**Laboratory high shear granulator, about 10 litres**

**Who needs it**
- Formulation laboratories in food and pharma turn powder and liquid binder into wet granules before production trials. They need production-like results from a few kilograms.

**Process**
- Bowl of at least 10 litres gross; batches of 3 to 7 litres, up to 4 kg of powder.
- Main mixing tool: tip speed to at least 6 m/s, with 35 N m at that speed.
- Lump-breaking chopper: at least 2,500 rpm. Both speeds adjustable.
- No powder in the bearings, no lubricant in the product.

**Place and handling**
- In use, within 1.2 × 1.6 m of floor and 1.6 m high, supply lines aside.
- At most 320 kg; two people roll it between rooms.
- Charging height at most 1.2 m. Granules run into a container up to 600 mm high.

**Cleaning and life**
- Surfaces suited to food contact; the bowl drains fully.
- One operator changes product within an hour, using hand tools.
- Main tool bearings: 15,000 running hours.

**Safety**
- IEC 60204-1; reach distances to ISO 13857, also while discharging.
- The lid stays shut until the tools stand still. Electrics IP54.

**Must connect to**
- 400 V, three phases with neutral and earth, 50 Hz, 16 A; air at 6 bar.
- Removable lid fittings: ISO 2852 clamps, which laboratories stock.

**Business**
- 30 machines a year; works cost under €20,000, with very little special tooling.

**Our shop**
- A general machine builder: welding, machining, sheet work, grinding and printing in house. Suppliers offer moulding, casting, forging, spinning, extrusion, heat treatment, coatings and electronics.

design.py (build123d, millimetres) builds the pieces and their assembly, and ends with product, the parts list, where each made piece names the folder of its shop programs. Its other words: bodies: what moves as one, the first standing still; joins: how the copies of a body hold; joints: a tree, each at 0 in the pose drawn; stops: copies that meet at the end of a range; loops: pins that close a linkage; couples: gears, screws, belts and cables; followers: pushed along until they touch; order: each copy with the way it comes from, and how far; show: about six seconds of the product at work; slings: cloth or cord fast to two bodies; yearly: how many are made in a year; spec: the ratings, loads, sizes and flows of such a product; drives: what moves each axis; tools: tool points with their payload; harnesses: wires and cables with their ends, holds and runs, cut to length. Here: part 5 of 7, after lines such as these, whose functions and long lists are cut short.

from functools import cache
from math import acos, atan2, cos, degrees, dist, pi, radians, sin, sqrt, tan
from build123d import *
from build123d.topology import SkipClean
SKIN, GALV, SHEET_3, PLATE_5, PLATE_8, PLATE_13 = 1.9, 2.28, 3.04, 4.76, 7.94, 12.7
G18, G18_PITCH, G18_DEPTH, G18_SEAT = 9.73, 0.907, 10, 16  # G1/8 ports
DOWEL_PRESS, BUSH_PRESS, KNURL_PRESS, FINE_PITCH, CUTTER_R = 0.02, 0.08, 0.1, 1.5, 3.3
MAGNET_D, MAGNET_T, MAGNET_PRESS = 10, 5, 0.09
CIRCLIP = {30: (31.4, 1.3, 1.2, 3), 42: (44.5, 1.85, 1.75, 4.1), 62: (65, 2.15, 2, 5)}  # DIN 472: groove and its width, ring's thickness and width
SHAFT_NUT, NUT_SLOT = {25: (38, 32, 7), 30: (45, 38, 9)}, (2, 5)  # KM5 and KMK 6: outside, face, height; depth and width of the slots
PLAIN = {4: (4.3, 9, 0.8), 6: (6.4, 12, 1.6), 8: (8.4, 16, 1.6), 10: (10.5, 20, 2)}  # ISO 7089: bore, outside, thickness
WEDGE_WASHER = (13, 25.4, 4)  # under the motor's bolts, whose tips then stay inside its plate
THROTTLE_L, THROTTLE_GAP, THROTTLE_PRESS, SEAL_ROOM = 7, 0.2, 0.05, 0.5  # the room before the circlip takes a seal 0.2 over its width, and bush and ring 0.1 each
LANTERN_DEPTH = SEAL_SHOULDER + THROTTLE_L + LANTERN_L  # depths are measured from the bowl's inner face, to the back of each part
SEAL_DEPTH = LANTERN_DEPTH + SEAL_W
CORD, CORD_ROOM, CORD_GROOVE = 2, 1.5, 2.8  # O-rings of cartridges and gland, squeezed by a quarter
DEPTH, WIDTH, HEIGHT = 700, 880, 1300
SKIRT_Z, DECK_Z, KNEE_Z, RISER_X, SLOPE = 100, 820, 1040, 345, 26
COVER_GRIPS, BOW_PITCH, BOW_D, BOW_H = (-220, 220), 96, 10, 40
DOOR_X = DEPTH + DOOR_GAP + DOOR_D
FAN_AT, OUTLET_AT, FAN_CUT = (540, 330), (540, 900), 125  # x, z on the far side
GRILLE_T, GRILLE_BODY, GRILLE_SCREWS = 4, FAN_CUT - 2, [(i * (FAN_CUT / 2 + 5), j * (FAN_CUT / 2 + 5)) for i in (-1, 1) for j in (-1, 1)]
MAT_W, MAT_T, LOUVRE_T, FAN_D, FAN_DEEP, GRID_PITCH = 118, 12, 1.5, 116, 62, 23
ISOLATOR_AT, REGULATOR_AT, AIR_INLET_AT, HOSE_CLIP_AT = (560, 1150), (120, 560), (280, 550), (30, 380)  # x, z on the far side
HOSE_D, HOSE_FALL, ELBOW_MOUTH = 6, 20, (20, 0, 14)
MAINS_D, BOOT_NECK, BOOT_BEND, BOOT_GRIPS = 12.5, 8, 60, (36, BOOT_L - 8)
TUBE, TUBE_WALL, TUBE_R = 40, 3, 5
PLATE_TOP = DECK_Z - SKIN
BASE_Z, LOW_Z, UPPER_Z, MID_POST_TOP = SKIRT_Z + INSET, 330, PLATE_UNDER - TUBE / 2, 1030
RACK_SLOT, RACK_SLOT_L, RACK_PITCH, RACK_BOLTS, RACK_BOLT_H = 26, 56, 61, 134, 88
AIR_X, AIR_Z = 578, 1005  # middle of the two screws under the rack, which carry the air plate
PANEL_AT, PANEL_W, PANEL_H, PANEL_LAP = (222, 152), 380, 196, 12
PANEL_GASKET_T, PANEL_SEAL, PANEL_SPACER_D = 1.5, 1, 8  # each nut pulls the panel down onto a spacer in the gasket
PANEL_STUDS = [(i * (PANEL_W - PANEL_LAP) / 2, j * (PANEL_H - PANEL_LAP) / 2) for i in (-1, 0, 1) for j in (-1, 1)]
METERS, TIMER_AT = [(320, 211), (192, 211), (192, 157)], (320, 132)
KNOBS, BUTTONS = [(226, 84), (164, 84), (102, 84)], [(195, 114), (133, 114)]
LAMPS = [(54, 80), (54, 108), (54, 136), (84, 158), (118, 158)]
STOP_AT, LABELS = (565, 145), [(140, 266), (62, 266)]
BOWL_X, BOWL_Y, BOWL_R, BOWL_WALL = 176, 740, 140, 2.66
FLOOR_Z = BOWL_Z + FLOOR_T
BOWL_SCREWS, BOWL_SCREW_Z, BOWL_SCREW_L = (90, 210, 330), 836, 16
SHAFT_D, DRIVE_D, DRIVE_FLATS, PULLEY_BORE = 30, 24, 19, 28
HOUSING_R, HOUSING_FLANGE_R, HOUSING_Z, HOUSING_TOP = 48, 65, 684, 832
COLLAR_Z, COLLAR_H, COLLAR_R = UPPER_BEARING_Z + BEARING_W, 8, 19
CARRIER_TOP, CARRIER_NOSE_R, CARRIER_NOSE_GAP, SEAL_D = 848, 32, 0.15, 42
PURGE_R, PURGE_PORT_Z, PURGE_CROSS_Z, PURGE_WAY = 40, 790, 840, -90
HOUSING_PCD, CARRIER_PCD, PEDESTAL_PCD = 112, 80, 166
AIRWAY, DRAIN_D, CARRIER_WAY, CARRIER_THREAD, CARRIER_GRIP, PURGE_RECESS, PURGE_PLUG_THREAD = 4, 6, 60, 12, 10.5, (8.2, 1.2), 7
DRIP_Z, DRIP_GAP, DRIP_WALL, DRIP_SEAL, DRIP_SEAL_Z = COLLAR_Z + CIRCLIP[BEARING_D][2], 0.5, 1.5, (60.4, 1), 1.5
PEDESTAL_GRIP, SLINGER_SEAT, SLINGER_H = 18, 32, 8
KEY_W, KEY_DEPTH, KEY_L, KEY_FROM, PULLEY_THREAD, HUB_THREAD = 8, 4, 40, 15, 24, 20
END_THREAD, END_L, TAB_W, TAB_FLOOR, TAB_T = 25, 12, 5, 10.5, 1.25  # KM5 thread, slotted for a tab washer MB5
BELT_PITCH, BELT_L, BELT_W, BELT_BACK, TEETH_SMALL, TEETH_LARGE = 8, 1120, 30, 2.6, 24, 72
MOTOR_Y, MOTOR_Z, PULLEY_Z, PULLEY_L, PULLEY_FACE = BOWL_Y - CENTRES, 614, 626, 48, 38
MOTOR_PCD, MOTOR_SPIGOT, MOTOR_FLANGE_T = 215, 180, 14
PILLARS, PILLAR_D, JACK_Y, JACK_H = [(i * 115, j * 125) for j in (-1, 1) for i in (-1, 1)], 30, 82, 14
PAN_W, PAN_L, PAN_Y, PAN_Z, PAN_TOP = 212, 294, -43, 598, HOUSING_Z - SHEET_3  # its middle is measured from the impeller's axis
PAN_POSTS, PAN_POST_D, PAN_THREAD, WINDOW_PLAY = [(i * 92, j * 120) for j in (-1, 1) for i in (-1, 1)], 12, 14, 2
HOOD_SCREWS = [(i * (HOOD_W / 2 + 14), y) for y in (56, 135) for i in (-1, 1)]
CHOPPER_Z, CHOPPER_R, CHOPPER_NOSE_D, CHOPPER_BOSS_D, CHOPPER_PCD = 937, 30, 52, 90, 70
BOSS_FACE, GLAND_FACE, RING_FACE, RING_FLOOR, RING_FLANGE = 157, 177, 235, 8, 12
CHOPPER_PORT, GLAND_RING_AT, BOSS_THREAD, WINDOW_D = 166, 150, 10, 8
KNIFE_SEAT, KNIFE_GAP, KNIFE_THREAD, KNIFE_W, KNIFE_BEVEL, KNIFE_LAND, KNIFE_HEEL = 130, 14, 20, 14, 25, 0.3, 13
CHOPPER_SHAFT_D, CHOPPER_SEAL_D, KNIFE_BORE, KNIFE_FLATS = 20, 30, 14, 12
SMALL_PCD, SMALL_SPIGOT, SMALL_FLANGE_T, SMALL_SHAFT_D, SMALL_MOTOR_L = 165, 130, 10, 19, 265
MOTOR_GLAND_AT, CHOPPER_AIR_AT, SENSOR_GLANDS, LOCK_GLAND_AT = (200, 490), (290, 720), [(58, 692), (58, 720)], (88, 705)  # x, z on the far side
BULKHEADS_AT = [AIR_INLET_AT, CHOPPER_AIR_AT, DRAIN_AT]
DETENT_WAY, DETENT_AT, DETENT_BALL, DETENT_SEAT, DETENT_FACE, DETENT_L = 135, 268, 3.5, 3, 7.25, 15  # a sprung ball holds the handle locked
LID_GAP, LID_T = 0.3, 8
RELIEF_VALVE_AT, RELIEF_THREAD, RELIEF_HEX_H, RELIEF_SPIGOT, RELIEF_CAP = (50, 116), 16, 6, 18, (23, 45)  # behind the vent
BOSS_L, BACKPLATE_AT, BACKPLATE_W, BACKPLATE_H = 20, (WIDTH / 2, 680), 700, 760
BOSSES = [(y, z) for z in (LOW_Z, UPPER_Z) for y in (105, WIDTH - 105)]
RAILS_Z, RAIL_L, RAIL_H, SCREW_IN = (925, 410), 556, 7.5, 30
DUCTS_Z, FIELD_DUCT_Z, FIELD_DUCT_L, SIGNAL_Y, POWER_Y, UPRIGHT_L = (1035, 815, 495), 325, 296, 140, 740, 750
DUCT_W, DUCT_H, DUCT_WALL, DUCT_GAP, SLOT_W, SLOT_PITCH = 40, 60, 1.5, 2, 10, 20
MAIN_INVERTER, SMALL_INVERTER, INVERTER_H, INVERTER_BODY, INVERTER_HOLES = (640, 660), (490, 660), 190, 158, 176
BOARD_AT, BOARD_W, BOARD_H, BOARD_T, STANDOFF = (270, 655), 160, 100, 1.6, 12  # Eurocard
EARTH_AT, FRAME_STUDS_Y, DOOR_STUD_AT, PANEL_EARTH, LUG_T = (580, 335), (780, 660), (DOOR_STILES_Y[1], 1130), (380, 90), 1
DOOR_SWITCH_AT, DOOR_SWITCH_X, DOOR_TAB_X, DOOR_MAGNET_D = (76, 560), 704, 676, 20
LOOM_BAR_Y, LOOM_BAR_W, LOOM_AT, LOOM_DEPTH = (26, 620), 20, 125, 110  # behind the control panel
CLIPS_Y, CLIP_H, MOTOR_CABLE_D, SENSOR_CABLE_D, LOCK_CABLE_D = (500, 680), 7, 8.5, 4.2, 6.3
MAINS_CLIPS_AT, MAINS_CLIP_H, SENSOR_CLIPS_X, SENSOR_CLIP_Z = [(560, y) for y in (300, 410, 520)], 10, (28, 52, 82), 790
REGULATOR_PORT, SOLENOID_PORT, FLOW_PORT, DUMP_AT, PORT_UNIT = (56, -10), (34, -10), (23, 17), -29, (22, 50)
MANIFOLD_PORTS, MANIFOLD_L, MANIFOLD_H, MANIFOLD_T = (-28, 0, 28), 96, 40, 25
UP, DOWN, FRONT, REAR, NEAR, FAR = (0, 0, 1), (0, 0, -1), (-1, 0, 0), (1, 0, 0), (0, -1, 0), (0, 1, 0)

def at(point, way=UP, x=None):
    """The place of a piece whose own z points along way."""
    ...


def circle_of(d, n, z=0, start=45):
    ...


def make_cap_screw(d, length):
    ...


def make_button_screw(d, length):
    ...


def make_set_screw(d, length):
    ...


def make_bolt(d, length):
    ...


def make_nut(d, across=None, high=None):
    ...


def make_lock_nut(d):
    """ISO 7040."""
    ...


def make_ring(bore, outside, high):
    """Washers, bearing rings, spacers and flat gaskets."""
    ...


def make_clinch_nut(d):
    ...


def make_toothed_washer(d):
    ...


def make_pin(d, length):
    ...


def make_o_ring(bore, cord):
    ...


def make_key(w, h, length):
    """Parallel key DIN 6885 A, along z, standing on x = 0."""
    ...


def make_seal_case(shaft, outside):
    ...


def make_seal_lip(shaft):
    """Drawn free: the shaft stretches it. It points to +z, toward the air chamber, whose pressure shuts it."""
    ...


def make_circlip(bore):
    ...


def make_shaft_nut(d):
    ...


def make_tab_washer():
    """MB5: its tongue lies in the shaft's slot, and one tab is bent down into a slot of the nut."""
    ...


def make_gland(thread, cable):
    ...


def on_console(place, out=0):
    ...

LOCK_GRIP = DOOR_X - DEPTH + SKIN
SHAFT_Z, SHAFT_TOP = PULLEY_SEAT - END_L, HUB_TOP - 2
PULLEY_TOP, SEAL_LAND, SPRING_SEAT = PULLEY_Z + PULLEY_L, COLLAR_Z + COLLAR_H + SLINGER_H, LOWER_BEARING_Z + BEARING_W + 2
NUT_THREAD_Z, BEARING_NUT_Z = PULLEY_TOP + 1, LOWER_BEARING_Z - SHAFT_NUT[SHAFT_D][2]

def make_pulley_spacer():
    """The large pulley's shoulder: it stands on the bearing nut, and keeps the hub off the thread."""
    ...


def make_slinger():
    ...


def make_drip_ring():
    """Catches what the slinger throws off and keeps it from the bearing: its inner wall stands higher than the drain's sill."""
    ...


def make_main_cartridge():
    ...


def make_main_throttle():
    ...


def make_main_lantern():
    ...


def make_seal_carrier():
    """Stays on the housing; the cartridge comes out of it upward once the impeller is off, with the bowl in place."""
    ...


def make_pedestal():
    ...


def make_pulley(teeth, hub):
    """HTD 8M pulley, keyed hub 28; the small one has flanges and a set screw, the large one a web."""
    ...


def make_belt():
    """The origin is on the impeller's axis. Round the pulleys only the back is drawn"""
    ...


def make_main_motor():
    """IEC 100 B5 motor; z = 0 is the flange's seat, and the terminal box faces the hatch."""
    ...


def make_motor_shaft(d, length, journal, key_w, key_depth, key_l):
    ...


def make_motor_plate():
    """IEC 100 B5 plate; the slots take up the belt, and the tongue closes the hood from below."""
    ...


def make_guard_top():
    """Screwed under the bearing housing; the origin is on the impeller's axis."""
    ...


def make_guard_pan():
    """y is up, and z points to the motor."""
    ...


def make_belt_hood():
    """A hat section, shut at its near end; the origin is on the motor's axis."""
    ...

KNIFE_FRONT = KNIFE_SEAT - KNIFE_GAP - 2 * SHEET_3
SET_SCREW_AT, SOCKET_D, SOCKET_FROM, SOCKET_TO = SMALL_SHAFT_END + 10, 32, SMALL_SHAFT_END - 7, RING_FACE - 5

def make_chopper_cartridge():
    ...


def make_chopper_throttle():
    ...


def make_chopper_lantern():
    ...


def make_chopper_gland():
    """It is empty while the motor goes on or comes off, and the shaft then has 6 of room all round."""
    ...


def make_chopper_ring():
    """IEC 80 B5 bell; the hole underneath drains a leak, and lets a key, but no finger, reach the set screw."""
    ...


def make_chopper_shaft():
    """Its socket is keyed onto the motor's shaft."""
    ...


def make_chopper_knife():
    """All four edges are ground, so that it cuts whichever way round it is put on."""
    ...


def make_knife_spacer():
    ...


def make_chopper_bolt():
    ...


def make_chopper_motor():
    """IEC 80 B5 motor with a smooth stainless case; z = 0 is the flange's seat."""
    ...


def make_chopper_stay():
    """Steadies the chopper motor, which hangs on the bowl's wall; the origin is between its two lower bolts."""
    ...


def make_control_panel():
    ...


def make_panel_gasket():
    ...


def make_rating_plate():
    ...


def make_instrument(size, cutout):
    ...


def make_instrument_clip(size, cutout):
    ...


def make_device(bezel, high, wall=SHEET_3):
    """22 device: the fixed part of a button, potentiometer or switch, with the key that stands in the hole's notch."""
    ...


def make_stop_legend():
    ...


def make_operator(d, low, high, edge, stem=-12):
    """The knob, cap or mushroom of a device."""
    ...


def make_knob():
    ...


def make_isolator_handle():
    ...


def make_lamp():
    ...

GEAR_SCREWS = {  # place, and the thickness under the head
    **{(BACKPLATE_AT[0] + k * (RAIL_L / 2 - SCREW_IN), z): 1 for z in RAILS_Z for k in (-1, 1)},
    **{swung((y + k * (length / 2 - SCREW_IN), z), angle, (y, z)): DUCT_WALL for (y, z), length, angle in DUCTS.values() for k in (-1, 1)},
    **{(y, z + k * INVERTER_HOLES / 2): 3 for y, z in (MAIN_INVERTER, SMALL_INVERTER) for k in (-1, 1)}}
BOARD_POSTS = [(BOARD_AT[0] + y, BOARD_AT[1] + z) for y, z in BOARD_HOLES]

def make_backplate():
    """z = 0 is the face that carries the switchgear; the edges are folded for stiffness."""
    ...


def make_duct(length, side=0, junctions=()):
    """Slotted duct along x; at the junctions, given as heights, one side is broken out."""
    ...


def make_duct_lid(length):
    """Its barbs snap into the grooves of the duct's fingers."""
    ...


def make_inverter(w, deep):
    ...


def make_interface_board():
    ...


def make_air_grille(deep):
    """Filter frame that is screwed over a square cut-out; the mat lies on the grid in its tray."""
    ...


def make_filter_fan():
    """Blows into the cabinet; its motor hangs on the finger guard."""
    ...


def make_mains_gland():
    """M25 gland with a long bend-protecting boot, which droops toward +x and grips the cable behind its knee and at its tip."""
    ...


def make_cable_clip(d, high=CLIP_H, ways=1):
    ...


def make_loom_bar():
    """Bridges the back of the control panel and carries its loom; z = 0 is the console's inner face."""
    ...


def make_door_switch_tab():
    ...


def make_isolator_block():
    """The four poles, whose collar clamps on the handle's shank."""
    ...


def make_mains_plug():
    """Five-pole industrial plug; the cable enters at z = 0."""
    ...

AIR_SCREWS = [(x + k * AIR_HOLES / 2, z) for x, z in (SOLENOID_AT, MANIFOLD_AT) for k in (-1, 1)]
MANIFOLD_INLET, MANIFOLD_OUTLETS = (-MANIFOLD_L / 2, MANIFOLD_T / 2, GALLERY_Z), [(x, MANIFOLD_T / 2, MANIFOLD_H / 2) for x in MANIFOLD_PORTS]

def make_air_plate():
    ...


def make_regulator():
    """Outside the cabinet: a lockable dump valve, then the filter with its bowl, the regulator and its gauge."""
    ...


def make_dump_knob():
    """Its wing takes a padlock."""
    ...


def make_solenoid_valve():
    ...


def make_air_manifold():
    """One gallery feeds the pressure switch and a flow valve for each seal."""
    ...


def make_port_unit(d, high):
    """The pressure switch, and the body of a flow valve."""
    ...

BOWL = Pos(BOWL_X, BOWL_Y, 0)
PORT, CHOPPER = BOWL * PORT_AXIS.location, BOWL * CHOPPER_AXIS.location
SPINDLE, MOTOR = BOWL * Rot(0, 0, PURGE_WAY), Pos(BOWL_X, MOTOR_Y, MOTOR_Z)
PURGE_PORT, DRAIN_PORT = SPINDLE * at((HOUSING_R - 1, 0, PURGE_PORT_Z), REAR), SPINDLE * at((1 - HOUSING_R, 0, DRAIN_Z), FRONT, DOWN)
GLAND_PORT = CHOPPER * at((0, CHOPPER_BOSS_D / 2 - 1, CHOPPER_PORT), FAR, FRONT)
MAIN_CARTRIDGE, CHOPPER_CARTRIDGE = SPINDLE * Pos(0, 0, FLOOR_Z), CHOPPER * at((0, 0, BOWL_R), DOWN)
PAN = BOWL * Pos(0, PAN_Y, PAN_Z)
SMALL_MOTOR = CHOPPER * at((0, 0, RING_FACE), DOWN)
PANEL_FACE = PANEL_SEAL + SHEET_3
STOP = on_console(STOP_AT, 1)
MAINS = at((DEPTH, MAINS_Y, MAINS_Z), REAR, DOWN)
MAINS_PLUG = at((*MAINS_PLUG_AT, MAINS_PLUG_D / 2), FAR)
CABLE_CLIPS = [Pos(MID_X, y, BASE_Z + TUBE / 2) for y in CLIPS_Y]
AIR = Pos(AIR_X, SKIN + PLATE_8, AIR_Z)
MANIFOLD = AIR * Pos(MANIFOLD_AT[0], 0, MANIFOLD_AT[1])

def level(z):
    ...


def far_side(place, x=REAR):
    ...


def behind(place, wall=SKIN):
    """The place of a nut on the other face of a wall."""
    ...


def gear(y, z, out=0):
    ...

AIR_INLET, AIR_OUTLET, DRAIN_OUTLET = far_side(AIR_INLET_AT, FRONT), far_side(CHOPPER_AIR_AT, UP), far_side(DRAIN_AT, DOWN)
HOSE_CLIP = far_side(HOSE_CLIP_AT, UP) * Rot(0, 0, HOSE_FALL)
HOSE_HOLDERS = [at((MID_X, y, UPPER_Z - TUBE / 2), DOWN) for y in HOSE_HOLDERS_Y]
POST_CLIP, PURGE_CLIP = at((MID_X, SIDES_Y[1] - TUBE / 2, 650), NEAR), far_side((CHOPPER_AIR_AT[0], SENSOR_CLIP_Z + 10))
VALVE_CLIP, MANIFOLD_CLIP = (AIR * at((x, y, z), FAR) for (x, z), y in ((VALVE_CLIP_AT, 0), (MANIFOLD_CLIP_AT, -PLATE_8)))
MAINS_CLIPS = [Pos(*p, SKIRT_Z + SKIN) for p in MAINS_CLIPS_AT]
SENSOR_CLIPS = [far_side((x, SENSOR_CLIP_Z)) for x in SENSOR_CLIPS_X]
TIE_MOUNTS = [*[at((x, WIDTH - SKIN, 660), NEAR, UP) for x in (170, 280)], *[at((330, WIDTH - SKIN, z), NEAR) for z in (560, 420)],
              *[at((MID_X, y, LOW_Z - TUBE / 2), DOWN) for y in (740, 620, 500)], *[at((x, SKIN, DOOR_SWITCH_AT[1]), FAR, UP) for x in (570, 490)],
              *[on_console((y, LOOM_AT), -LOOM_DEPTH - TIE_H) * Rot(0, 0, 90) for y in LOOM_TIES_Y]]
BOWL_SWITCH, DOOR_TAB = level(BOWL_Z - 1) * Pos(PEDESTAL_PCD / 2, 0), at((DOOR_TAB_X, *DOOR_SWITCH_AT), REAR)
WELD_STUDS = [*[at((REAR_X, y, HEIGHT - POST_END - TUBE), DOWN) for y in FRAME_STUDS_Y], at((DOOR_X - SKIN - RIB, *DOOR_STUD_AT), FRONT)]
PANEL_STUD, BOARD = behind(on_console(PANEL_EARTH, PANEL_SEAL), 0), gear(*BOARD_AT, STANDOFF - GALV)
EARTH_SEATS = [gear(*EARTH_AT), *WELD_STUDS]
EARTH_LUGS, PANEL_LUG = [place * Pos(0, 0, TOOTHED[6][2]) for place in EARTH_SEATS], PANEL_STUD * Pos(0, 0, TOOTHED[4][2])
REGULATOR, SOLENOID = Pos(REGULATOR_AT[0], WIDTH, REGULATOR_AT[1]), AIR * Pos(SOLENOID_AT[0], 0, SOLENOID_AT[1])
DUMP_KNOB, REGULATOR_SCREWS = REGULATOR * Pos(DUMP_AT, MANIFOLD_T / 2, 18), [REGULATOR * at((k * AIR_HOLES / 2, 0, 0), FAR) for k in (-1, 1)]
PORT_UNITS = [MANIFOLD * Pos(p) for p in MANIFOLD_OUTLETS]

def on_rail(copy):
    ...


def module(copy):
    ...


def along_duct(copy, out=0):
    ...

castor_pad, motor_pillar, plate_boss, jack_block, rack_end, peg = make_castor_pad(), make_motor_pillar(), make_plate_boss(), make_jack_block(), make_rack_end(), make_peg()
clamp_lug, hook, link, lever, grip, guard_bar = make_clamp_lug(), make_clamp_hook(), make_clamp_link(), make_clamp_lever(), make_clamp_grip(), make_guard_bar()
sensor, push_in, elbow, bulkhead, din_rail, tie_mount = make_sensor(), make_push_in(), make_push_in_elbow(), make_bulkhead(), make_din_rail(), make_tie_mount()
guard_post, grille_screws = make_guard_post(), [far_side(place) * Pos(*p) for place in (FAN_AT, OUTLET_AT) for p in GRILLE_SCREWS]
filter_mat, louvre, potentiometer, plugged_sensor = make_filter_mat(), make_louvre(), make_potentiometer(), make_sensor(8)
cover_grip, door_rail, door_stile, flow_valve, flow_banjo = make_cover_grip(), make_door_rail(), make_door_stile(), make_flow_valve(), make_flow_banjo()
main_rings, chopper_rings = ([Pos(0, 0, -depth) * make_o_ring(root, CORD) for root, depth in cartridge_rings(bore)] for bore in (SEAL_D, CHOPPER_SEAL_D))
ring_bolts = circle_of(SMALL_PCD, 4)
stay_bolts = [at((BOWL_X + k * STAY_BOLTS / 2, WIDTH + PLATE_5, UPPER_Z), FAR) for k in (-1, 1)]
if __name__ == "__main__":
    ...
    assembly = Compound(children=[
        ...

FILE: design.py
        level(BEARING_NUT_Z) * make_shaft_nut(SHAFT_D),  # Bearing nut-1
        level(PULLEY_TOP) * make_pulley_spacer(),  # Pulley spacer-1
        level(DRIP_Z) * make_drip_ring(),  # Drip ring-1
        level(DRIP_Z + DRIP_SEAL_Z) * make_o_ring(*DRIP_SEAL),  # Drip ring seal-1
        level(COLLAR_Z + COLLAR_H) * make_slinger(),  # Slinger-1
        SPINDLE * Pos(0, 0, HOUSING_TOP) * make_seal_carrier(),  # Seal carrier-1
        MAIN_CARTRIDGE * make_main_cartridge(),  # Main cartridge-1
        MAIN_CARTRIDGE * main_rings[0],  # Main head ring-1
        MAIN_CARTRIDGE * main_rings[1],  # Main tail ring-1
        MAIN_CARTRIDGE * make_main_throttle(),  # Main throttle-1
        MAIN_CARTRIDGE * Pos(0, 0, -LANTERN_DEPTH) * make_main_lantern(),  # Main lantern-1
        MAIN_CARTRIDGE * Pos(0, 0, -SEAL_DEPTH) * make_seal_case(SHAFT_D, SEAL_D),  # Main seal-1
        MAIN_CARTRIDGE * Pos(0, 0, -SEAL_DEPTH) * make_seal_lip(SHAFT_D),  # Main seal lip-1
        behind(MAIN_CARTRIDGE, SEAL_DEPTH + SEAL_ROOM) * make_circlip(SEAL_D),  # Main seal circlip-1
        level(FLOOR_Z - 5) * make_o_ring(2 * CARRIER_NOSE_R - 3.3, 2),  # Carrier ring-1
        SPINDLE * Pos(PURGE_R, 0, HOUSING_TOP + 0.6) * make_o_ring(5, 1.5),  # Purge ring-1
        SPINDLE * at((HOUSING_R - 0.5, 0, PURGE_CROSS_Z), REAR) * make_set_screw(5, 5),  # Purge plug-1
        *[SPINDLE * Pos(p) * make_cap_screw(5, 20) for p in circle_of(CARRIER_PCD, 3, HOUSING_TOP + CARRIER_GRIP, CARRIER_WAY)],  # Carrier screw
        *[BOWL * Pos(p) * make_cap_screw(8, 25) for p in circle_of(HOUSING_PCD, 4, HOUSING_TOP)],  # Housing screw
        level(PLATE_TOP) * make_pedestal(),  # Pedestal-1
        *[BOWL * Pos(p) * make_cap_screw(10, 30) for p in circle_of(PEDESTAL_PCD, 4, PLATE_TOP + PEDESTAL_GRIP)],  # Pedestal screw
        PURGE_PORT * push_in,  # Air fitting-1
        DRAIN_PORT * elbow,  # Hose elbow-1

        level(PULLEY_Z) * make_pulley(TEETH_LARGE, 60),  # Large pulley-1
        level(SHAFT_Z + KEY_FROM) * Pos(PULLEY_BORE / 2 - KEY_DEPTH, 0) * make_key(KEY_W, 7, KEY_L),  # Pulley key-1
        level(PULLEY_Z - TAB_T) * make_tab_washer(),  # Tab washer-1
        level(PULLEY_Z - TAB_T - SHAFT_NUT[END_THREAD][2]) * make_shaft_nut(END_THREAD),  # Pulley nut-1
        level(PULLEY_Z + PULLEY_L - (PULLEY_FACE + BELT_W) / 2) * make_belt(),  # Belt-1
        Pos(BOWL_X, MOTOR_Y, PULLEY_Z) * make_pulley(TEETH_SMALL, 48),  # Small pulley-1
        MOTOR * Pos(PULLEY_BORE / 2 - KEY_DEPTH, 0, 16) * make_key(KEY_W, 7, KEY_L),  # Pulley key-2
        at((BOWL_X - PULLEY_BORE / 2 - 8, MOTOR_Y, PULLEY_Z + 5), FRONT) * make_set_screw(6, 8),  # Hub set screw-1
        MOTOR * make_main_motor(),  # Main motor-1
        MOTOR * make_motor_shaft(PULLEY_BORE, 60, 30, KEY_W, KEY_DEPTH, KEY_L),  # Main motor shaft-1
        MOTOR * make_motor_plate(),  # Motor plate-1
        *[MOTOR * at(p, DOWN) * make_ring(*WEDGE_WASHER) for p in circle_of(MOTOR_PCD, 4, -MOTOR_FLANGE_T)],  # Motor washer
        *[MOTOR * at(p, DOWN) * make_bolt(12, 30) for p in circle_of(MOTOR_PCD, 4, -MOTOR_FLANGE_T - WEDGE_WASHER[2])],  # Motor bolt
        *[MOTOR * at((x, y, 0), DOWN) * make_ring(*PLAIN[10]) for x, y in PILLARS],  # Pillar washer
        *[MOTOR * at((x, y, -PLAIN[10][2]), DOWN) * make_bolt(10, 35) for x, y in PILLARS],  # Pillar bolt
        *[MOTOR * Pos(x, JACK_Y, PLATE_13) * jack_block for x, y in PILLARS[2:]],  # Jack block
        *[MOTOR * at((x, y - PILLAR_D / 2 - 45, PLATE_13 + JACK_H), NEAR) * make_bolt(8, 45) for x, y in PILLARS[2:]],  # Jack screw
        *[MOTOR * at((x, JACK_Y - 8, PLATE_13 + JACK_H), NEAR) * make_nut(8, 13, 4) for x, y in PILLARS[2:]],  # Jack nut
        level(PAN_TOP) * make_guard_top(),  # Guard top-1
        *[PAN * Pos(*p, SKIN) * guard_post for p in PAN_POSTS],  # Guard post
        PAN * Rot(90, 0, 0) * make_guard_pan(),  # Guard pan-1
        MOTOR * Pos(0, 0, PLATE_13) * make_belt_hood(),  # Belt hood-1
        *[SPINDLE * at(p, DOWN) * make_button_screw(5, 12) for p in circle_of(CARRIER_PCD, 3, PAN_TOP, CARRIER_WAY)],  # Guard screw
        *[PAN * at((*p, 0), DOWN) * make_button_screw(5, 12) for p in PAN_POSTS],  # Guard screw
        *[MOTOR * Pos(*p, PLATE_13 + SKIN) * make_button_screw(5, 12) for p in HOOD_SCREWS],  # Guard screw

        CHOPPER * make_chopper_gland(),  # Chopper gland-1
        CHOPPER_CARTRIDGE * make_chopper_cartridge(),  # Chopper cartridge-1
        CHOPPER_CARTRIDGE * chopper_rings[0],  # Chopper head ring-1
        CHOPPER_CARTRIDGE * chopper_rings[1],  # Chopper tail ring-1
        CHOPPER_CARTRIDGE * make_chopper_throttle(),  # Chopper throttle-1
        CHOPPER_CARTRIDGE * Pos(0, 0, -LANTERN_DEPTH) * make_chopper_lantern(),  # Chopper lantern-1
        CHOPPER_CARTRIDGE * Pos(0, 0, -SEAL_DEPTH) * make_seal_case(CHOPPER_SHAFT_D, CHOPPER_SEAL_D),  # Chopper seal-1
        CHOPPER_CARTRIDGE * Pos(0, 0, -SEAL_DEPTH) * make_seal_lip(CHOPPER_SHAFT_D),  # Chopper seal lip-1
        behind(CHOPPER_CARTRIDGE, SEAL_DEPTH + SEAL_ROOM) * make_circlip(CHOPPER_SEAL_D),  # Chopper seal circlip-1
        CHOPPER * Pos(0, 0, GLAND_RING_AT) * make_o_ring(CHOPPER_NOSE_D - 2 * CORD_ROOM, CORD),  # Gland ring-1
        GLAND_PORT * elbow,  # Hose elbow-2
        CHOPPER * make_chopper_ring(),  # Chopper ring-1
        *[CHOPPER * Pos(p) * make_cap_screw(6, 35) for p in circle_of(CHOPPER_PCD, 4, GLAND_FACE + RING_FLOOR)],  # Ring screw
        SMALL_MOTOR * make_chopper_motor(),  # Chopper motor-1
        SMALL_MOTOR * make_motor_shaft(SMALL_SHAFT_D, 40, 20, 6, 3.5, 28),  # Chopper motor shaft-1
        SMALL_MOTOR * Pos(SMALL_SHAFT_D / 2 - 3.5, 0, 8) * make_key(6, 6, 28),  # Chopper key-1
        CHOPPER * make_chopper_shaft(),  # Chopper shaft-1
        CHOPPER * at((-SMALL_SHAFT_D / 2 - 6, 0, SET_SCREW_AT), FRONT) * make_set_screw(6, 6),  # Socket set screw-1
        *[CHOPPER * at((0, 0, z), DOWN, x) * make_chopper_knife() for z, x in ((KNIFE_SEAT, REAR), (KNIFE_FRONT + SHEET_3, FRONT))],  # Chopper knife
        CHOPPER * Pos(0, 0, KNIFE_FRONT + SHEET_3) * make_knife_spacer(),  # Knife spacer-1
        CHOPPER * at((0, 0, KNIFE_FRONT), DOWN) * make_chopper_bolt(),  # Chopper bolt-1
        Pos(BOWL_X, WIDTH, UPPER_Z) * make_chopper_stay(),  # Chopper stay-1
        *[CHOPPER * at((x, y, RING_FACE - RING_FLANGE), DOWN) * make_bolt(10, 35) for x, y, z in ring_bolts if x > 0],  # Flange bolt
        *[CHOPPER * at((x, y, RING_FACE - RING_FLANGE - PLATE_5), DOWN) * make_bolt(10, 40) for x, y, z in ring_bolts if x < 0],  # Long flange bolt
        *[CHOPPER * Pos(x, y, RING_FACE + SMALL_FLANGE_T) * make_lock_nut(10) for x, y, z in ring_bolts],  # Flange nut
        *[place * make_bolt(8, 20) for place in stay_bolts],  # Stay bolt
        *[behind(place, PLATE_5 + SKIN + TUBE_WALL) * make_lock_nut(8) for place in stay_bolts],  # Stay nut

        on_console(PANEL_AT) * make_panel_gasket(),  # Panel gasket-1
        *[on_console(PANEL_AT) * Pos(*p) * make_ring(4.1, PANEL_SPACER_D, PANEL_SEAL) for p in PANEL_STUDS],  # Panel spacer
        on_console(PANEL_AT, PANEL_SEAL) * make_control_panel(),  # Control panel-1
        *[on_console(PANEL_AT, PANEL_FACE) * at((*p, 0), DOWN) * make_pin(4, 12) for p in PANEL_STUDS],  # Panel stud
        *[behind(on_console(PANEL_AT) * Pos(*p)) * make_nut(4) for p in PANEL_STUDS],  # Panel nut
        *[on_console(p, PANEL_FACE) * make_instrument(48, 45) for p in METERS],  # Display
        *[on_console(p, PANEL_SEAL) * make_instrument_clip(48, 45) for p in METERS],  # Display clip
        on_console(TIMER_AT, PANEL_FACE) * make_instrument(72, 68),  # Timer-1
        on_console(TIMER_AT, PANEL_SEAL) * make_instrument_clip(72, 68),  # Timer clip-1
        *[on_console(p, PANEL_FACE) * potentiometer for p in KNOBS],  # Potentiometer
        *[on_console(p, PANEL_FACE) * make_knob() for p in KNOBS],  # Knob
        *[on_console(p, PANEL_FACE) * make_device(26, 1.5) for p in BUTTONS],  # Button body
        *[on_console(p, PANEL_FACE) * make_operator(17, 3.5, 6, 1.5, -10) for p in BUTTONS],  # Button cap
        *[behind(on_console(p, PANEL_SEAL), 0) * make_ring(22, 28, 6) for p in KNOBS + BUTTONS],  # Device nut
        *[on_console(p, PANEL_FACE) * make_lamp() for p in LAMPS],  # Lamp
        *[behind(on_console(p, PANEL_SEAL), 0) * make_nut(12, 14, 3) for p in LAMPS],  # Lamp nut
        *[on_console(p) * make_rating_plate() for p in LABELS],  # Rating plate
        on_console(STOP_AT) * make_stop_legend(),  # Stop legend-1
        STOP * make_device(29, 10),  # Stop body-1
        STOP * make_operator(32, 15, 29, 9, -7),  # Stop mushroom-1
        behind(on_console(STOP_AT)) * make_ring(22, 28, 6),  # Device nut-6
        far_side(ISOLATOR_AT) * make_device(66, 6, SKIN),  # Isolator-1
        far_side(ISOLATOR_AT) * make_isolator_handle(),  # Isolator handle-1
        behind(far_side(ISOLATOR_AT)) * make_ring(22, 28, 6),  # Device nut-7

        gear(*BACKPLATE_AT) * make_backplate(),  # Backplate-1
        *[gear(*p) * make_button_screw(6, 16) for p in BOSSES],  # Backplate screw
        *[gear(BACKPLATE_AT[0], z) * din_rail for z in RAILS_Z],  # DIN rail
        *[along_duct(f"Wire duct-{k}") * make_duct(RAIL_L) for k in (1, 2, 3)],  # Wire duct
        *[along_duct(f"Wire duct-{k}", DUCT_H) * make_duct_lid(RAIL_L) for k in (1, 2, 3)],  # Duct cover
        along_duct("Field duct-1") * make_duct(FIELD_DUCT_L),  # Field duct-1
        along_duct("Field duct-1", DUCT_H) * make_duct_lid(FIELD_DUCT_L),  # Short duct cover-1
        along_duct("Signal duct-1") * make_duct(UPRIGHT_L, -1, (*DUCTS_Z, FIELD_DUCT_Z)),  # Signal duct-1
        along_duct("Power duct-1") * make_duct(UPRIGHT_L, 1, DUCTS_Z),  # Power duct-1
        *[along_duct(f"{name} duct-1", DUCT_H) * make_duct_lid(UPRIGHT_L) for name in ("Signal", "Power")],  # Long duct cover
        gear(*MAIN_INVERTER) * make_inverter(108, 155),  # Main inverter-1
        gear(*SMALL_INVERTER) * make_inverter(72, 140),  # Chopper inverter-1
        *[gear(*p, grip) * make_button_screw(5, 10) for p, grip in GEAR_SCREWS.items()],  # Gear screw
        *[on_rail(f"Motor breaker-{k}") * module("Motor breaker-1") for k in (1, 2)],  # Motor breaker
        on_rail("Control breaker-1") * module("Control breaker-1"),  # Control breaker-1
        *[on_rail(f"Contactor-{k}") * module("Contactor-1") for k in (1, 2)],  # Contactor
        on_rail("Power supply-1") * module("Power supply-1"),  # Power supply-1
        on_rail("Safety relay-1") * module("Safety relay-1"),  # Safety relay-1
        on_rail("Lock timer-1") * module("Lock timer-1"),  # Lock timer-1
        on_rail("Enable relay-1") * module("Enable relay-1"),  # Enable relay-1
        on_rail("Mains terminals-1") * module("Mains terminals-1"),  # Mains terminals-1
        on_rail("Control terminals-1") * module("Control terminals-1"),  # Control terminals-1
        *[gear(*p, -GALV) * make_ring(3, 4.2, STANDOFF) for p in BOARD_POSTS],  # Standoff
        BOARD * make_interface_board(),  # Interface board-1
        *[gear(*p, STANDOFF - GALV + BOARD_T) * make_button_screw(3, 8) for p in BOARD_POSTS],  # Board screw
        gear(*EARTH_AT, -GALV) * make_pin(6, 16),  # Earth stud-1
        *[place * make_pin(6, 16) for place in WELD_STUDS],  # Earth weld stud
        *[place * make_toothed_washer(6) for place in EARTH_SEATS],  # Earth washer
        *[place * Pos(0, 0, LUG_T) * make_ring(*PLAIN[6]) for place in EARTH_LUGS],  # Lug washer
        *[place * Pos(0, 0, LUG_T + PLAIN[6][2]) * Rot(0, 0, angle) * make_nut(6) for place, angle in zip(EARTH_LUGS, (30, 30, 0, 0))],  # Earth nut
        PANEL_STUD * Pos(0, 0, -SHEET_3) * make_pin(4, 12),  # Panel earth stud-1
        PANEL_STUD * make_toothed_washer(4),  # Panel earth washer-1
        PANEL_LUG * Pos(0, 0, LUG_T) * make_ring(*PLAIN[4]),  # Panel lug washer-1
        PANEL_LUG * Pos(0, 0, LUG_T + PLAIN[4][2]) * make_nut(4),  # Panel nut-7
        on_console((sum(LOOM_BAR_Y) / 2, LOOM_AT), -SKIN) * make_loom_bar(),  # Loom bar-1
        DOOR_TAB * make_door_switch_tab(),  # Door switch tab-1
        at((DOOR_X - SKIN, *DOOR_SWITCH_AT), FRONT) * make_pin(DOOR_MAGNET_D, MAGNET_T),  # Door magnet-1
        far_side(ISOLATOR_AT) * make_isolator_block(),  # Isolator block-1
        *[place * tie_mount for place in TIE_MOUNTS],  # Tie mount
        *[place * make_cable_clip(MAINS_D, MAINS_CLIP_H) for place in MAINS_CLIPS],  # Mains clip
        *[place * make_cable_clip(SENSOR_CABLE_D) for place in SENSOR_CLIPS[:2]],  # Lead clip
        SENSOR_CLIPS[2] * make_cable_clip(LOCK_CABLE_D),  # Lock cable clip-1
        far_side(FAN_AT) * make_filter_fan(),  # Filter fan-1
        far_side(OUTLET_AT) * make_air_grille(GRILLE_T),  # Outlet filter-1
        *[far_side(p) * Pos(0, 0, GRILLE_T) * filter_mat for p in (FAN_AT, OUTLET_AT)],  # Filter mat
        *[far_side(p) * Pos(0, 0, GRILLE_T + MAT_T) * louvre for p in (FAN_AT, OUTLET_AT)],  # Louvre
        *[behind(place) * make_clinch_nut(4) for place in grille_screws],  # Grille nut
        *[place * Pos(0, 0, GRILLE_T) * make_button_screw(4, 12) for place in grille_screws],  # Grille screw
        MAINS * make_mains_gland(),  # Mains gland-1
        behind(MAINS) * make_nut(25, 30, 5),  # Mains gland nut-1
        MAINS_PLUG * make_mains_plug(),  # Mains plug-1
        *[place * make_cable_clip(MOTOR_CABLE_D) for place in CABLE_CLIPS],  # Cable clip
        far_side(MOTOR_GLAND_AT) * make_gland(20, MOTOR_CABLE_D),  # Motor gland-1
        behind(far_side(MOTOR_GLAND_AT)) * make_nut(20, 24, 4),  # Motor gland nut-1
        *[far_side(p) * make_gland(12, SENSOR_CABLE_D) for p in SENSOR_GLANDS],  # Sensor gland
        far_side(LOCK_GLAND_AT) * make_gland(12, LOCK_CABLE_D),  # Lock cable gland-1
        *[behind(far_side(p)) * make_nut(12, 15, 4) for p in (*SENSOR_GLANDS, LOCK_GLAND_AT)],  # Sensor gland nut

        Pos(AIR_X, SKIN, AIR_Z) * make_air_plate(),  # Air plate-1
        *[at((AIR_X + k * RACK_BOLTS / 2, 0, AIR_Z), NEAR) * make_button_screw(8, 12) for k in (-1, 1)],  # Air plate screw
        REGULATOR * make_regulator(),  # Filter regulator-1
        DUMP_KNOB * make_dump_knob(),  # Dump valve knob-1
        *[behind(place) * make_clinch_nut(4) for place in REGULATOR_SCREWS],  # Regulator nut
        SOLENOID * make_solenoid_valve(),  # Solenoid valve-1
        MANIFOLD * make_air_manifold(),  # Air manifold-1

        *[AIR * at((x, MANIFOLD_T, z), FAR) * make_cap_screw(4, 30) for x, z in AIR_SCREWS],  # Valve screw
        *[place * Pos(0, 0, MANIFOLD_T) * make_cap_screw(4, 30) for place in REGULATOR_SCREWS],  # Valve screw
        PORT_UNITS[2] * make_port_unit(*PORT_UNIT),  # Pressure switch-1
        *[place * flow_valve for place in PORT_UNITS[:2]],  # Flow valve
        *[place * flow_banjo for place in PORT_UNITS[:2]],  # Flow valve banjo
        MANIFOLD * at(MANIFOLD_INLET, FRONT) * push_in,  # Air fitting-2
        *[place * make_cable_clip(HOSE_D) for place in (HOSE_CLIP, POST_CLIP, PURGE_CLIP, VALVE_CLIP, MANIFOLD_CLIP)],  # Hose clip
        *[place * make_cable_clip(HOSE_D, ways=3) for place in HOSE_HOLDERS],  # Hose holder
        *[place * bulkhead for place in (AIR_INLET, AIR_OUTLET, DRAIN_OUTLET)],  # Air bulkhead
        *[behind(far_side(p)) * make_nut(14, 17, 4) for p in BULKHEADS_AT],  # Bulkhead nut
    ])


# ---------------------------------------------------------------- product
S304, S316, BRUSHED, POLISHED, CREAM = "stainless steel 304", "stainless steel 316L", "brushed stainless steel", "polished stainless steel", "#d2d5b0 plastic"
BLACK, GREY, DUCT_GREY, NYLON = "black plastic", "#c4c6c8 plastic", "#8d9296 plastic", "#e6e4da plastic"


def made(material, finish, *names):
    return {name: {"folder": name.lower().replace(" ", "_"), "material": material, "finish": finish} for name in names}


def bought(name, finish="stainless steel", material=None, grams=None, *threads, **more):
    entry = {"bought": name, "finish": finish, "material": material, "grams": grams, "threads": list(threads), **more}
    return {key: value for key, value in entry.items() if value}


def thread(male, d, pitch, start, end):
    """Ends are points, or stations on z."""
    start, end = (list(p) if isinstance(p, tuple) else [0, 0, p] for p in (start, end))
    return {"male": male, "d": d, "pitch": pitch, "from": start, "to": end}


def rubber(name):
    return bought(name, "black rubber", "rubber NBR")


def copies(name, count, first=1):
    return [f"{name}-{k}" for k in range(first, first + count)]


def one(*names, k=1):
    return [f"{name}-{k}" for name in names]


def point(place, *offset):
    return [round(v, 3) for v in (place * Pos(*offset or (0, 0, 0))).position]


def heading(place, way=UP):
    return [round(v, 6) for v in (place * Pos(way)).position - place.position]


def put(names, way=None, travel=60, **more):
    return {"put": [names] if isinstance(names, str) else names, **({"from": list(way), "travel": travel} if way else {}), **more}


def group(name, *steps):
    return {"group": name, "steps": list(steps)}


def close_clamp(name, k, place, aside=16.5):
    return put(f"{name} jaw-{k}", path=[heading(place, (0, -aside, 0)), [0, 0, 300]]), put(f"{name}-{k}", path=[heading(place, (0, aside, 0)), [0, 0, 300]])


def seal_cartridge(name, place):
    front, back = heading(place), heading(place, DOWN)
    stack = f"{name} throttle-1", f"{name} lantern-1", one(f"{name} seal", f"{name} seal lip"), f"{name} seal circlip-1", f"{name} tail ring-1"
    return group(f"{name.lower()} cartridge", put(f"{name} cartridge-1"), *[put(names, back) for names in stack], put(f"{name} head ring-1", front))


def joint(name, kind, on, place, way=UP, **more):
    return {"name": name, "type": kind, "on": on, "moves": name, "at": point(place), "axis": heading(place, way), **more}


CASTOR, BRAKE_CASTOR = "stainless swivel castor 75 with nylon wheel, M12 stem, 150 kg", "stainless swivel castor 75 with nylon wheel and brake, M12 stem, 150 kg"
MAIN_MOTOR, CHOPPER_MOTOR = "induction motor IEC 100L B5, 2.2 kW, 400 V, 1440 rpm", "stainless washdown motor IEC 80 B5, 0.75 kW, 400 V, 2850 rpm, with connector M23"
LOCK, POT, BUTTON = "quarter-turn lock M22, stainless", "potentiometer 10k, 22 mm, IP65, with knob", "push button 22 mm, 1 NO and 1 NC, 24 V 2 A"
EMERGENCY, ISOLATOR = "emergency stop button 22 mm, 2 NC, 24 V 2 A, latching", "lockable rotary handle 22 mm, red on yellow, 90 degrees"
MAIN_SEAL, CHOPPER_SEAL = "PTFE lip seal 30x42x7, stainless case", "PTFE lip seal 20x30x7, stainless case"
GUARD_LOCK = "guard locking switch, 1000 N, locked by spring, released by its solenoid actuator 24 V 5 W or a key, two contacts for shut and one for locked, IP69K, with connector M12"
TORQUE_INSERT = "one-way torque hinge insert 16 x 42, stainless, knurled, hardened shaft, 16 N m shutting and 3 N m opening"
PLUNGER, AIR_UNIT = "spring ball plunger M6x15, stainless, 19 to 28 N", "air service unit: lockable dump valve, filter with drain, regulator 0.2 to 4 bar with gauge, push-in 6"
FLOW_VALVE = "needle flow valve G1/8 with check, 2 to 10 l/min, set to 6, with flow switch that opens under 3 l/min, 24 V, swivel banjo push-in 6"
M22 = thread(True, 22, 1.5, 0, -14)
MOTOR_PAINT, STOP_RED, STOP_YELLOW = "#4f6d86 paint", "#b3262d plastic", "#d8c33a plastic"

pieces = {
    **made(S304, "stainless steel", "Front post", "Rear post", "Middle post", "Base rail", "Cross rail", "Deck rail", "Stay rail", "Castor pad", "Drive plate", "Motor pillar", "Plate boss",
           "Motor plate", "Jack block", "Pedestal", "Bearing housing", "Bearing spacer", "Pulley spacer", "Slinger", "Lock cam", "Door rail", "Door stile", "Door knuckle", "Door leaf", "Chopper ring", "Chopper stay",
           "Loom bar", "Door switch tab", "Check hanger", "Check lug", "Guard top", "Guard post", "Guard pan", "Belt hood"),
    **made(S304, BRUSHED, "Near side", "Far side", "Deck skin", "Console skin", "Rear skin", "Floor pan", "Service cover", "Door", "Rack", "Rack end", "Peg plate"),
    **made(S304, POLISHED, "Peg", "Clamp hook", "Clamp link", "Clamp lever"),
    **made(S316, POLISHED, "Bowl foot", "Bowl floor", "Bowl wall", "Bowl rim", "Discharge pad", "Chopper boss", "Hinge bracket", "Lock bracket", "Switch tab", "Clamp lug",
           "Lid", "Guard bar", "Hinge arm", "Tongue tab", "Lid handle", "Vent ferrule", "Binder ferrule", "Charge ferrule", "Cage adapter", "Binder cap", "Binder lance", "Binder nozzle", "Plug rod", "Plug hub", "Plug handle",
           "Impeller", "Hub cone", "Hub bolt", "Main shaft", "Seal carrier", "Chopper gland", "Chopper shaft", "Knife spacer", "Chopper bolt", "Main cartridge", "Chopper cartridge"),
    **made(S316, "stainless steel", "Main lantern", "Chopper lantern", "Guide pin"),
    **made("PTFE", "white plastic", "Main throttle", "Chopper throttle"),
    **made("stainless steel 420", POLISHED, "Chopper knife"),
    **made("PP", CREAM, "Discharge barrel", "Chute", "Switch block"),
    **made("PP", "#e2e3d0 plastic", "Vent tube", "Filter cage"),
    **made("acetal (POM)", "white plastic", "End cap", "Discharge plug", "Drip ring"),
    **made("acetal (POM)", "#66739f plastic", "Charge cap"),
    **made("foam", "black rubber", "Deck gasket", "Cover gasket"),  # soft closed-cell EPDM sponge
    **made("foam", "white rubber", "Panel gasket"),  # soft closed-cell silicone sponge
    **made("aluminium 5052-H32", "#dcdcde paint", "Control panel"),
    **made("aluminium 6061-T6", "aluminium", "Air plate", "Air manifold"),
    **made("galvanised steel DX51D", "zinc steel", "Backplate"),
    **made("FR4", "green plastic", "Interface board"),

    # Fasteners are stainless, the bearings are 6206-2RS, and the O-rings are of a food grade
    # The screws of spindle, motor plate, guard, chopper and lock tongue go in with threadlocker, the purge plug and the relief valve with sealant, the seal cartridges with food grease
    **{name: bought(size) for name, size in {
        "Clinch nut": "CLINCH M5", "Cover screw": "ISO7380 M5x10", "Cam screw": "ISO7380 M5x10", "Door pin": "ISO2338 6x45", "Rack bolt": "ISO4017 M8x12", "Rack nut": "DIN1587 M8",
        "Cover stud": "STUD M5x10", "Cover nut": "DIN1587 M5", "Grip screw": "ISO7380 M5x10", "Lid lock screw": "ISO4762 M5x45", "Tongue screw": "ISO7380 M4x10", "Regulator nut": "CLINCH M4",
        "Keeper pin": "ISO2338 4x45", "Clamp washer": "DIN137 M5", "Clamp pivot": "ISO2338 5x24", "Link pin": "ISO2338 4x12", "Plug magnet": "MAGNET 6x6", "Door magnet": "MAGNET 20x5",
        "Grille nut": "CLINCH M4", "Grille screw": "ISO7380 M4x12", "Bayonet pin": "ISO2338 5x24", "Tie screw": "ISO4762 M8x70", "Tie washer": "ISO7089 M8", "Cap set screw": "ISO4026 M4x12",
        "Bearing inner": "BEARING 6206", "Bearing outer": "BEARING 6206", "Purge plug": "ISO4026 M5x5", "Carrier screw": "ISO4762 M5x20", "Housing screw": "ISO4762 M8x25",
        "Pedestal screw": "ISO4762 M10x30", "Guard screw": "ISO7380 M5x12", "Hub set screw": "ISO4026 M6x8", "Socket set screw": "ISO4026 M6x6", "Motor bolt": "ISO4017 M12x30", "Pillar washer": "ISO7089 M10",
        "Pillar bolt": "ISO4017 M10x35", "Jack screw": "ISO4017 M8x45", "Jack nut": "ISO4035 M8", "Ring screw": "ISO4762 M6x35", "Flange bolt": "ISO4017 M10x35", "Long flange bolt": "ISO4017 M10x40",
        "Flange nut": "ISO7040 M10", "Stay bolt": "ISO4017 M8x20", "Stay nut": "ISO7040 M8", "Castor nut": "ISO4032 M12",
        "Panel stud": "STUD M4x12", "Panel nut": "ISO4032 M4", "Backplate screw": "ISO7380 M6x16", "Gear screw": "ISO7380 M5x10",
        "Standoff": "STANDOFF M3x12", "Board screw": "ISO7380 M3x8", "Earth stud": "STUD M6x16", "Panel earth stud": "STUD M4x12", "Earth nut": "ISO4032 M6",
        "Lug washer": "ISO7089 M6", "Panel lug washer": "ISO7089 M4", "Air plate screw": "ISO7380 M8x12", "Valve screw": "ISO4762 M4x30"}.items()},
    "Plug ring": rubber("ORING 47.3x2.62"), "Barrel ring": rubber("ORING 58x2"), "Cone ring": rubber("ORING 52x2"), "Hub bolt ring": rubber("ORING 10x2"),
    "Carrier ring": rubber("ORING 60.7x2"), "Purge ring": rubber("ORING 5x1.5"), "Gland ring": rubber("ORING 49x2"), "Drip ring seal": rubber("ORING 60.4x1"),
    "Main head ring": rubber("ORING 53x2"), "Main tail ring": rubber("ORING 47x2"), "Chopper head ring": rubber("ORING 41x2"), "Chopper tail ring": rubber("ORING 35x2"),
    "Door seal": bought("soft EPDM sponge edge seal 6 x 10, 0.1 N a mm at 0.8, joined as a frame", "black rubber", "foam", 80),
    "Lid gasket": bought("hollow O-ring 284 x 6, bore 3.5, food-grade nitrile, 60 Shore A", "white rubber", "rubber NBR", 21),
    "Cover grip": bought("bow handle 10 x 40, centres 96, M5", "stainless steel", S304, 90, *[thread(False, 5, 0.8, (0, k * BOW_PITCH / 2, 0), (0, k * BOW_PITCH / 2, 12)) for k in (-1, 1)]),
    "Bowl screw": bought("hexagon screw with cone point DIN 564 M8x16, with a nylon locking patch", "stainless steel", S316, 10, thread(True, 8, 1.25, 0, 3 - BOWL_SCREW_L)),
    "Torque insert": bought(TORQUE_INSERT, "stainless steel", S316, 30), "Torque insert shaft": bought(TORQUE_INSERT, "stainless steel", "stainless steel 420", 20),
    "Lid lock": bought(GUARD_LOCK, BLACK, "PA6", 210), "Lid lock plunger": bought(GUARD_LOCK, "stainless steel", S316, 3),
    "Lock tongue": bought("coded straight tongue for the guard locking switch", "stainless steel", S316, 14),
    "Relief valve": bought("sanitary relief valve M16x1.5, opens at 15 mbar, 80 l/min at 20 mbar", POLISHED, S316, 45, thread(True, RELIEF_THREAD, FINE_PITCH, 0, -LID_T)),
    "Relief filter": bought("push-on filter cap 23 x 45, sintered polyethylene", "white plastic", "HDPE", 5),
    "Detent": bought(PLUNGER, "stainless steel", S304, 2.5, thread(True, 6, 1, 0, DETENT_L)), "Detent ball": bought(PLUNGER, "stainless steel", "stainless steel 420", 0.2),
    "Check rope": bought("braided polyester cord 5 mm, breaking load 5 kN", "black fabric", "fabric", 20),
    "Cover spacer": bought("thick washer DIN 7349 M5", "stainless steel", S304, 2.4), "Panel spacer": bought("shim ring DIN 988 4x8x1", "stainless steel", S304, 0.3),
    "Motor washer": bought("sprung wedge-lock washer pair M12, 13 x 25.4 x 4", "stainless steel", S316, 10),
    "Barrel magnet": bought("coded magnet 10x5 in a knurled stainless jacket, for the safety switch", "stainless steel", S316, 3),
    "Lock body": bought(LOCK, "stainless steel", S304, 50, M22), "Lock spindle": bought(LOCK, "stainless steel", S304, 25, thread(False, 5, 0.8, -LOCK_GRIP - 3, 9 - LOCK_GRIP)),
    "Lock nut": bought("lock nut M22x1.5", "stainless steel", S304, 10, thread(False, 22, 1.5, 0, 5)),
    **{f"{name} {part}": entry for name, unit in (("Castor", CASTOR), ("Brake castor", BRAKE_CASTOR)) for part, entry in (
        ("stem", bought(unit, "stainless steel", S304, 120, thread(True, 12, 1.75, SKIRT_Z, SKIRT_Z + 30))), ("fork", bought(unit, "stainless steel", S304, 300)), ("wheel", bought(unit, NYLON, "PA6", 120)))},
    "Safety switch": bought("magnetic safety switch M12x1, two reed contacts, on at 5 mm and off at 12, 24 V, with lead", "stainless steel", S316, 40, thread(True, 12, 1, 0, -36)),
    "Barrel switch": bought("coded magnetic safety switch M12x1, two contacts, on at 6 mm and off at 12, 24 V, with connector M8", "stainless steel", S316, 25, thread(True, 12, 1, 0, -36)),
    "Plug switch": bought("magnetic field switch M12x1, PNP, on at 3 mT, 24 V, with connector M8", "stainless steel", S316, 25, thread(True, 12, 1, 0, -36)),
    "Bowl switch": bought("inductive proximity switch M12x1, 24 V, with lead", "stainless steel", S316, 40, thread(True, 12, 1, 0, -36)),
    "Switch nut": bought("thin nut M12x1, stainless", "stainless steel", S316, 2, thread(False, 12, 1, 0, 4)),
    "Clamp grip": bought("vinyl lever grip for 8 x 5 flat", "#8e2226 plastic", "PVC", 3),
    "Door bush": bought("polymer flanged bush 6x8x25", "white plastic", "acetal (POM)", 1), "Hinge bush": bought("polymer plain bush 6x8x10", "white plastic", "acetal (POM)", 0.3),
    "Vent gasket": bought("clamp gasket ISO 2852 1.5 inch", "white rubber", "silicone", 2), "Binder gasket": bought("clamp gasket ISO 2852 2 inch", "white rubber", "silicone", 3),
    "Charge gasket": bought("clamp gasket ISO 2852 2.5 inch", "white rubber", "silicone", 4),
    **{name: bought("hinged sanitary clamp ISO 2852, 50.5 flange", POLISHED, S304, 85) for name in ("Vent clamp", "Vent clamp jaw")},
    **{name: bought("hinged sanitary clamp ISO 2852, 64 flange", POLISHED, S304, 105) for name in ("Binder clamp", "Binder clamp jaw")},
    **{name: bought("hinged sanitary clamp ISO 2852, 77.5 flange", POLISHED, S304, 125) for name in ("Charge clamp", "Charge clamp jaw")},
    "Filter sock": bought("polyester needle-felt filter sock, bore 34 x 99", "#9a9a90 felt", "felt", 5),
    "Sock clamp": bought("stepless low-profile hose clip 36 x 7, stainless, reusable", "stainless steel", S304, 4, flexible=True),
    "Impeller shim": bought("shim ring DIN 988 24x30x0.5", "stainless steel", S316, 1),
    "Barrel screw": bought("hexagon screw with dog point DIN 561 M6x14", "stainless steel", S316, 5, thread(True, 6, 1, 0, -10)),
    "Pulley nut": bought("lock nut KM5, M25x1.5", "steel", "steel C45", 28, thread(False, END_THREAD, FINE_PITCH, 0, SHAFT_NUT[END_THREAD][2])), "Tab washer": bought("tab lock washer MB5", "stainless steel", S304, 6),
    "Earth washer": bought("toothed washer DIN 6797 A M6", "stainless steel", S304, 0.3), "Panel earth washer": bought("toothed washer DIN 6797 A M4", "stainless steel", S304, 0.1),
    **{f"{name} seal circlip": bought(f"circlip DIN 472 {bore}x{CIRCLIP[bore][2]}", "stainless steel", "stainless spring steel 301", grams, flexible=True)
       for name, bore, grams in (("Main", SEAL_D, 6), ("Chopper", CHOPPER_SEAL_D, 2))},
    "Circlip": bought("circlip DIN 472 62x2", "stainless steel", "stainless spring steel 301", 12, flexible=True),
    "Wave spring": bought("bearing preload wave spring washer 51x61, free height 3.5, fitted 2", "blackened steel", "spring steel", 4),
    "Bearing nut": bought("shaft nut KMK 6, M30x1.5, with locking screw", "steel", "steel C45", 50, thread(False, SHAFT_D, FINE_PITCH, 0, SHAFT_NUT[SHAFT_D][2])),
    "Main seal": bought(MAIN_SEAL, "stainless steel", S316, 14), "Main seal lip": bought(MAIN_SEAL, "white plastic", "PTFE", 1.5, flexible=True),
    "Chopper seal": bought(CHOPPER_SEAL, "stainless steel", S316, 8), "Chopper seal lip": bought(CHOPPER_SEAL, "white plastic", "PTFE", 1, flexible=True),
    "Air fitting": bought("push-in fitting G1/8 for 6 mm tube", "nickel", "brass CW617N", 12, thread(True, G18, G18_PITCH, 0, -5)),
    "Hose elbow": bought("push-in swivel elbow G1/8 for 6 mm tube", "nickel", "brass CW617N", 18, thread(True, G18, G18_PITCH, 0, -5)),
    "Large pulley": bought("timing pulley HTD 72-8M-30, bore 28 keyed", "blackened steel", "cast iron", 4100),
    "Small pulley": bought("timing pulley HTD 24-8M-30, flanged, bore 28 keyed", "blackened steel", "steel C45", 650, thread(False, 6, 1, (-24, 0, 5), (-14, 0, 5))),
    "Belt": bought("timing belt HTD 1120-8M-30", "black rubber", "rubber CR", 190),
    "Pulley key": bought("parallel key DIN 6885 A 8x7x40", "steel", "steel C45", 17), "Chopper key": bought("parallel key DIN 6885 A 6x6x28", "stainless steel", S316, 8),
    "Main motor": bought(MAIN_MOTOR, MOTOR_PAINT, "aluminium A380", 24500), "Main motor shaft": bought(MAIN_MOTOR, "steel", "steel C45", 550),
    "Chopper motor": bought(CHOPPER_MOTOR, "stainless steel", S304, 15500), "Chopper motor shaft": bought(CHOPPER_MOTOR, "stainless steel", S304, 210),
    "Display": bought("digital panel meter 48 x 48, 24 V 3 W, 0-10 V input", BLACK, "PC", 120), "Display clip": bought("panel fixing clip 48 x 48", BLACK, "PC", 8),
    "Timer": bought("digital process timer 72 x 72, 24 V 3 W", BLACK, "PC", 200), "Timer clip": bought("panel fixing clip 72 x 72", BLACK, "PC", 10),
    "Potentiometer": bought(POT, GREY, "PA6", 25, M22), "Knob": bought(POT, BLACK, "PA6", 8),
    "Button body": bought(BUTTON, "chrome", "PA6", 30, M22), "Button cap": bought(BUTTON, "white plastic", "PA6", 3),
    "Device nut": bought("ring nut M22x1.5", BLACK, "PA6", 2, thread(False, 22, 1.5, 0, 6)),
    "Lamp": bought("LED pilot lamp M12x1, 24 V 0.4 W", "#39443e plastic", "PC", 8, thread(True, 12, 1, 0, -14)), "Lamp nut": bought("thin nut M12x1, brass", "nickel", "brass CW617N", 1.4, thread(False, 12, 1, 0, 3)),
    "Rating plate": bought("self-adhesive rating plate 56 x 24", "#e4e4d8 plastic", "PC", 2),
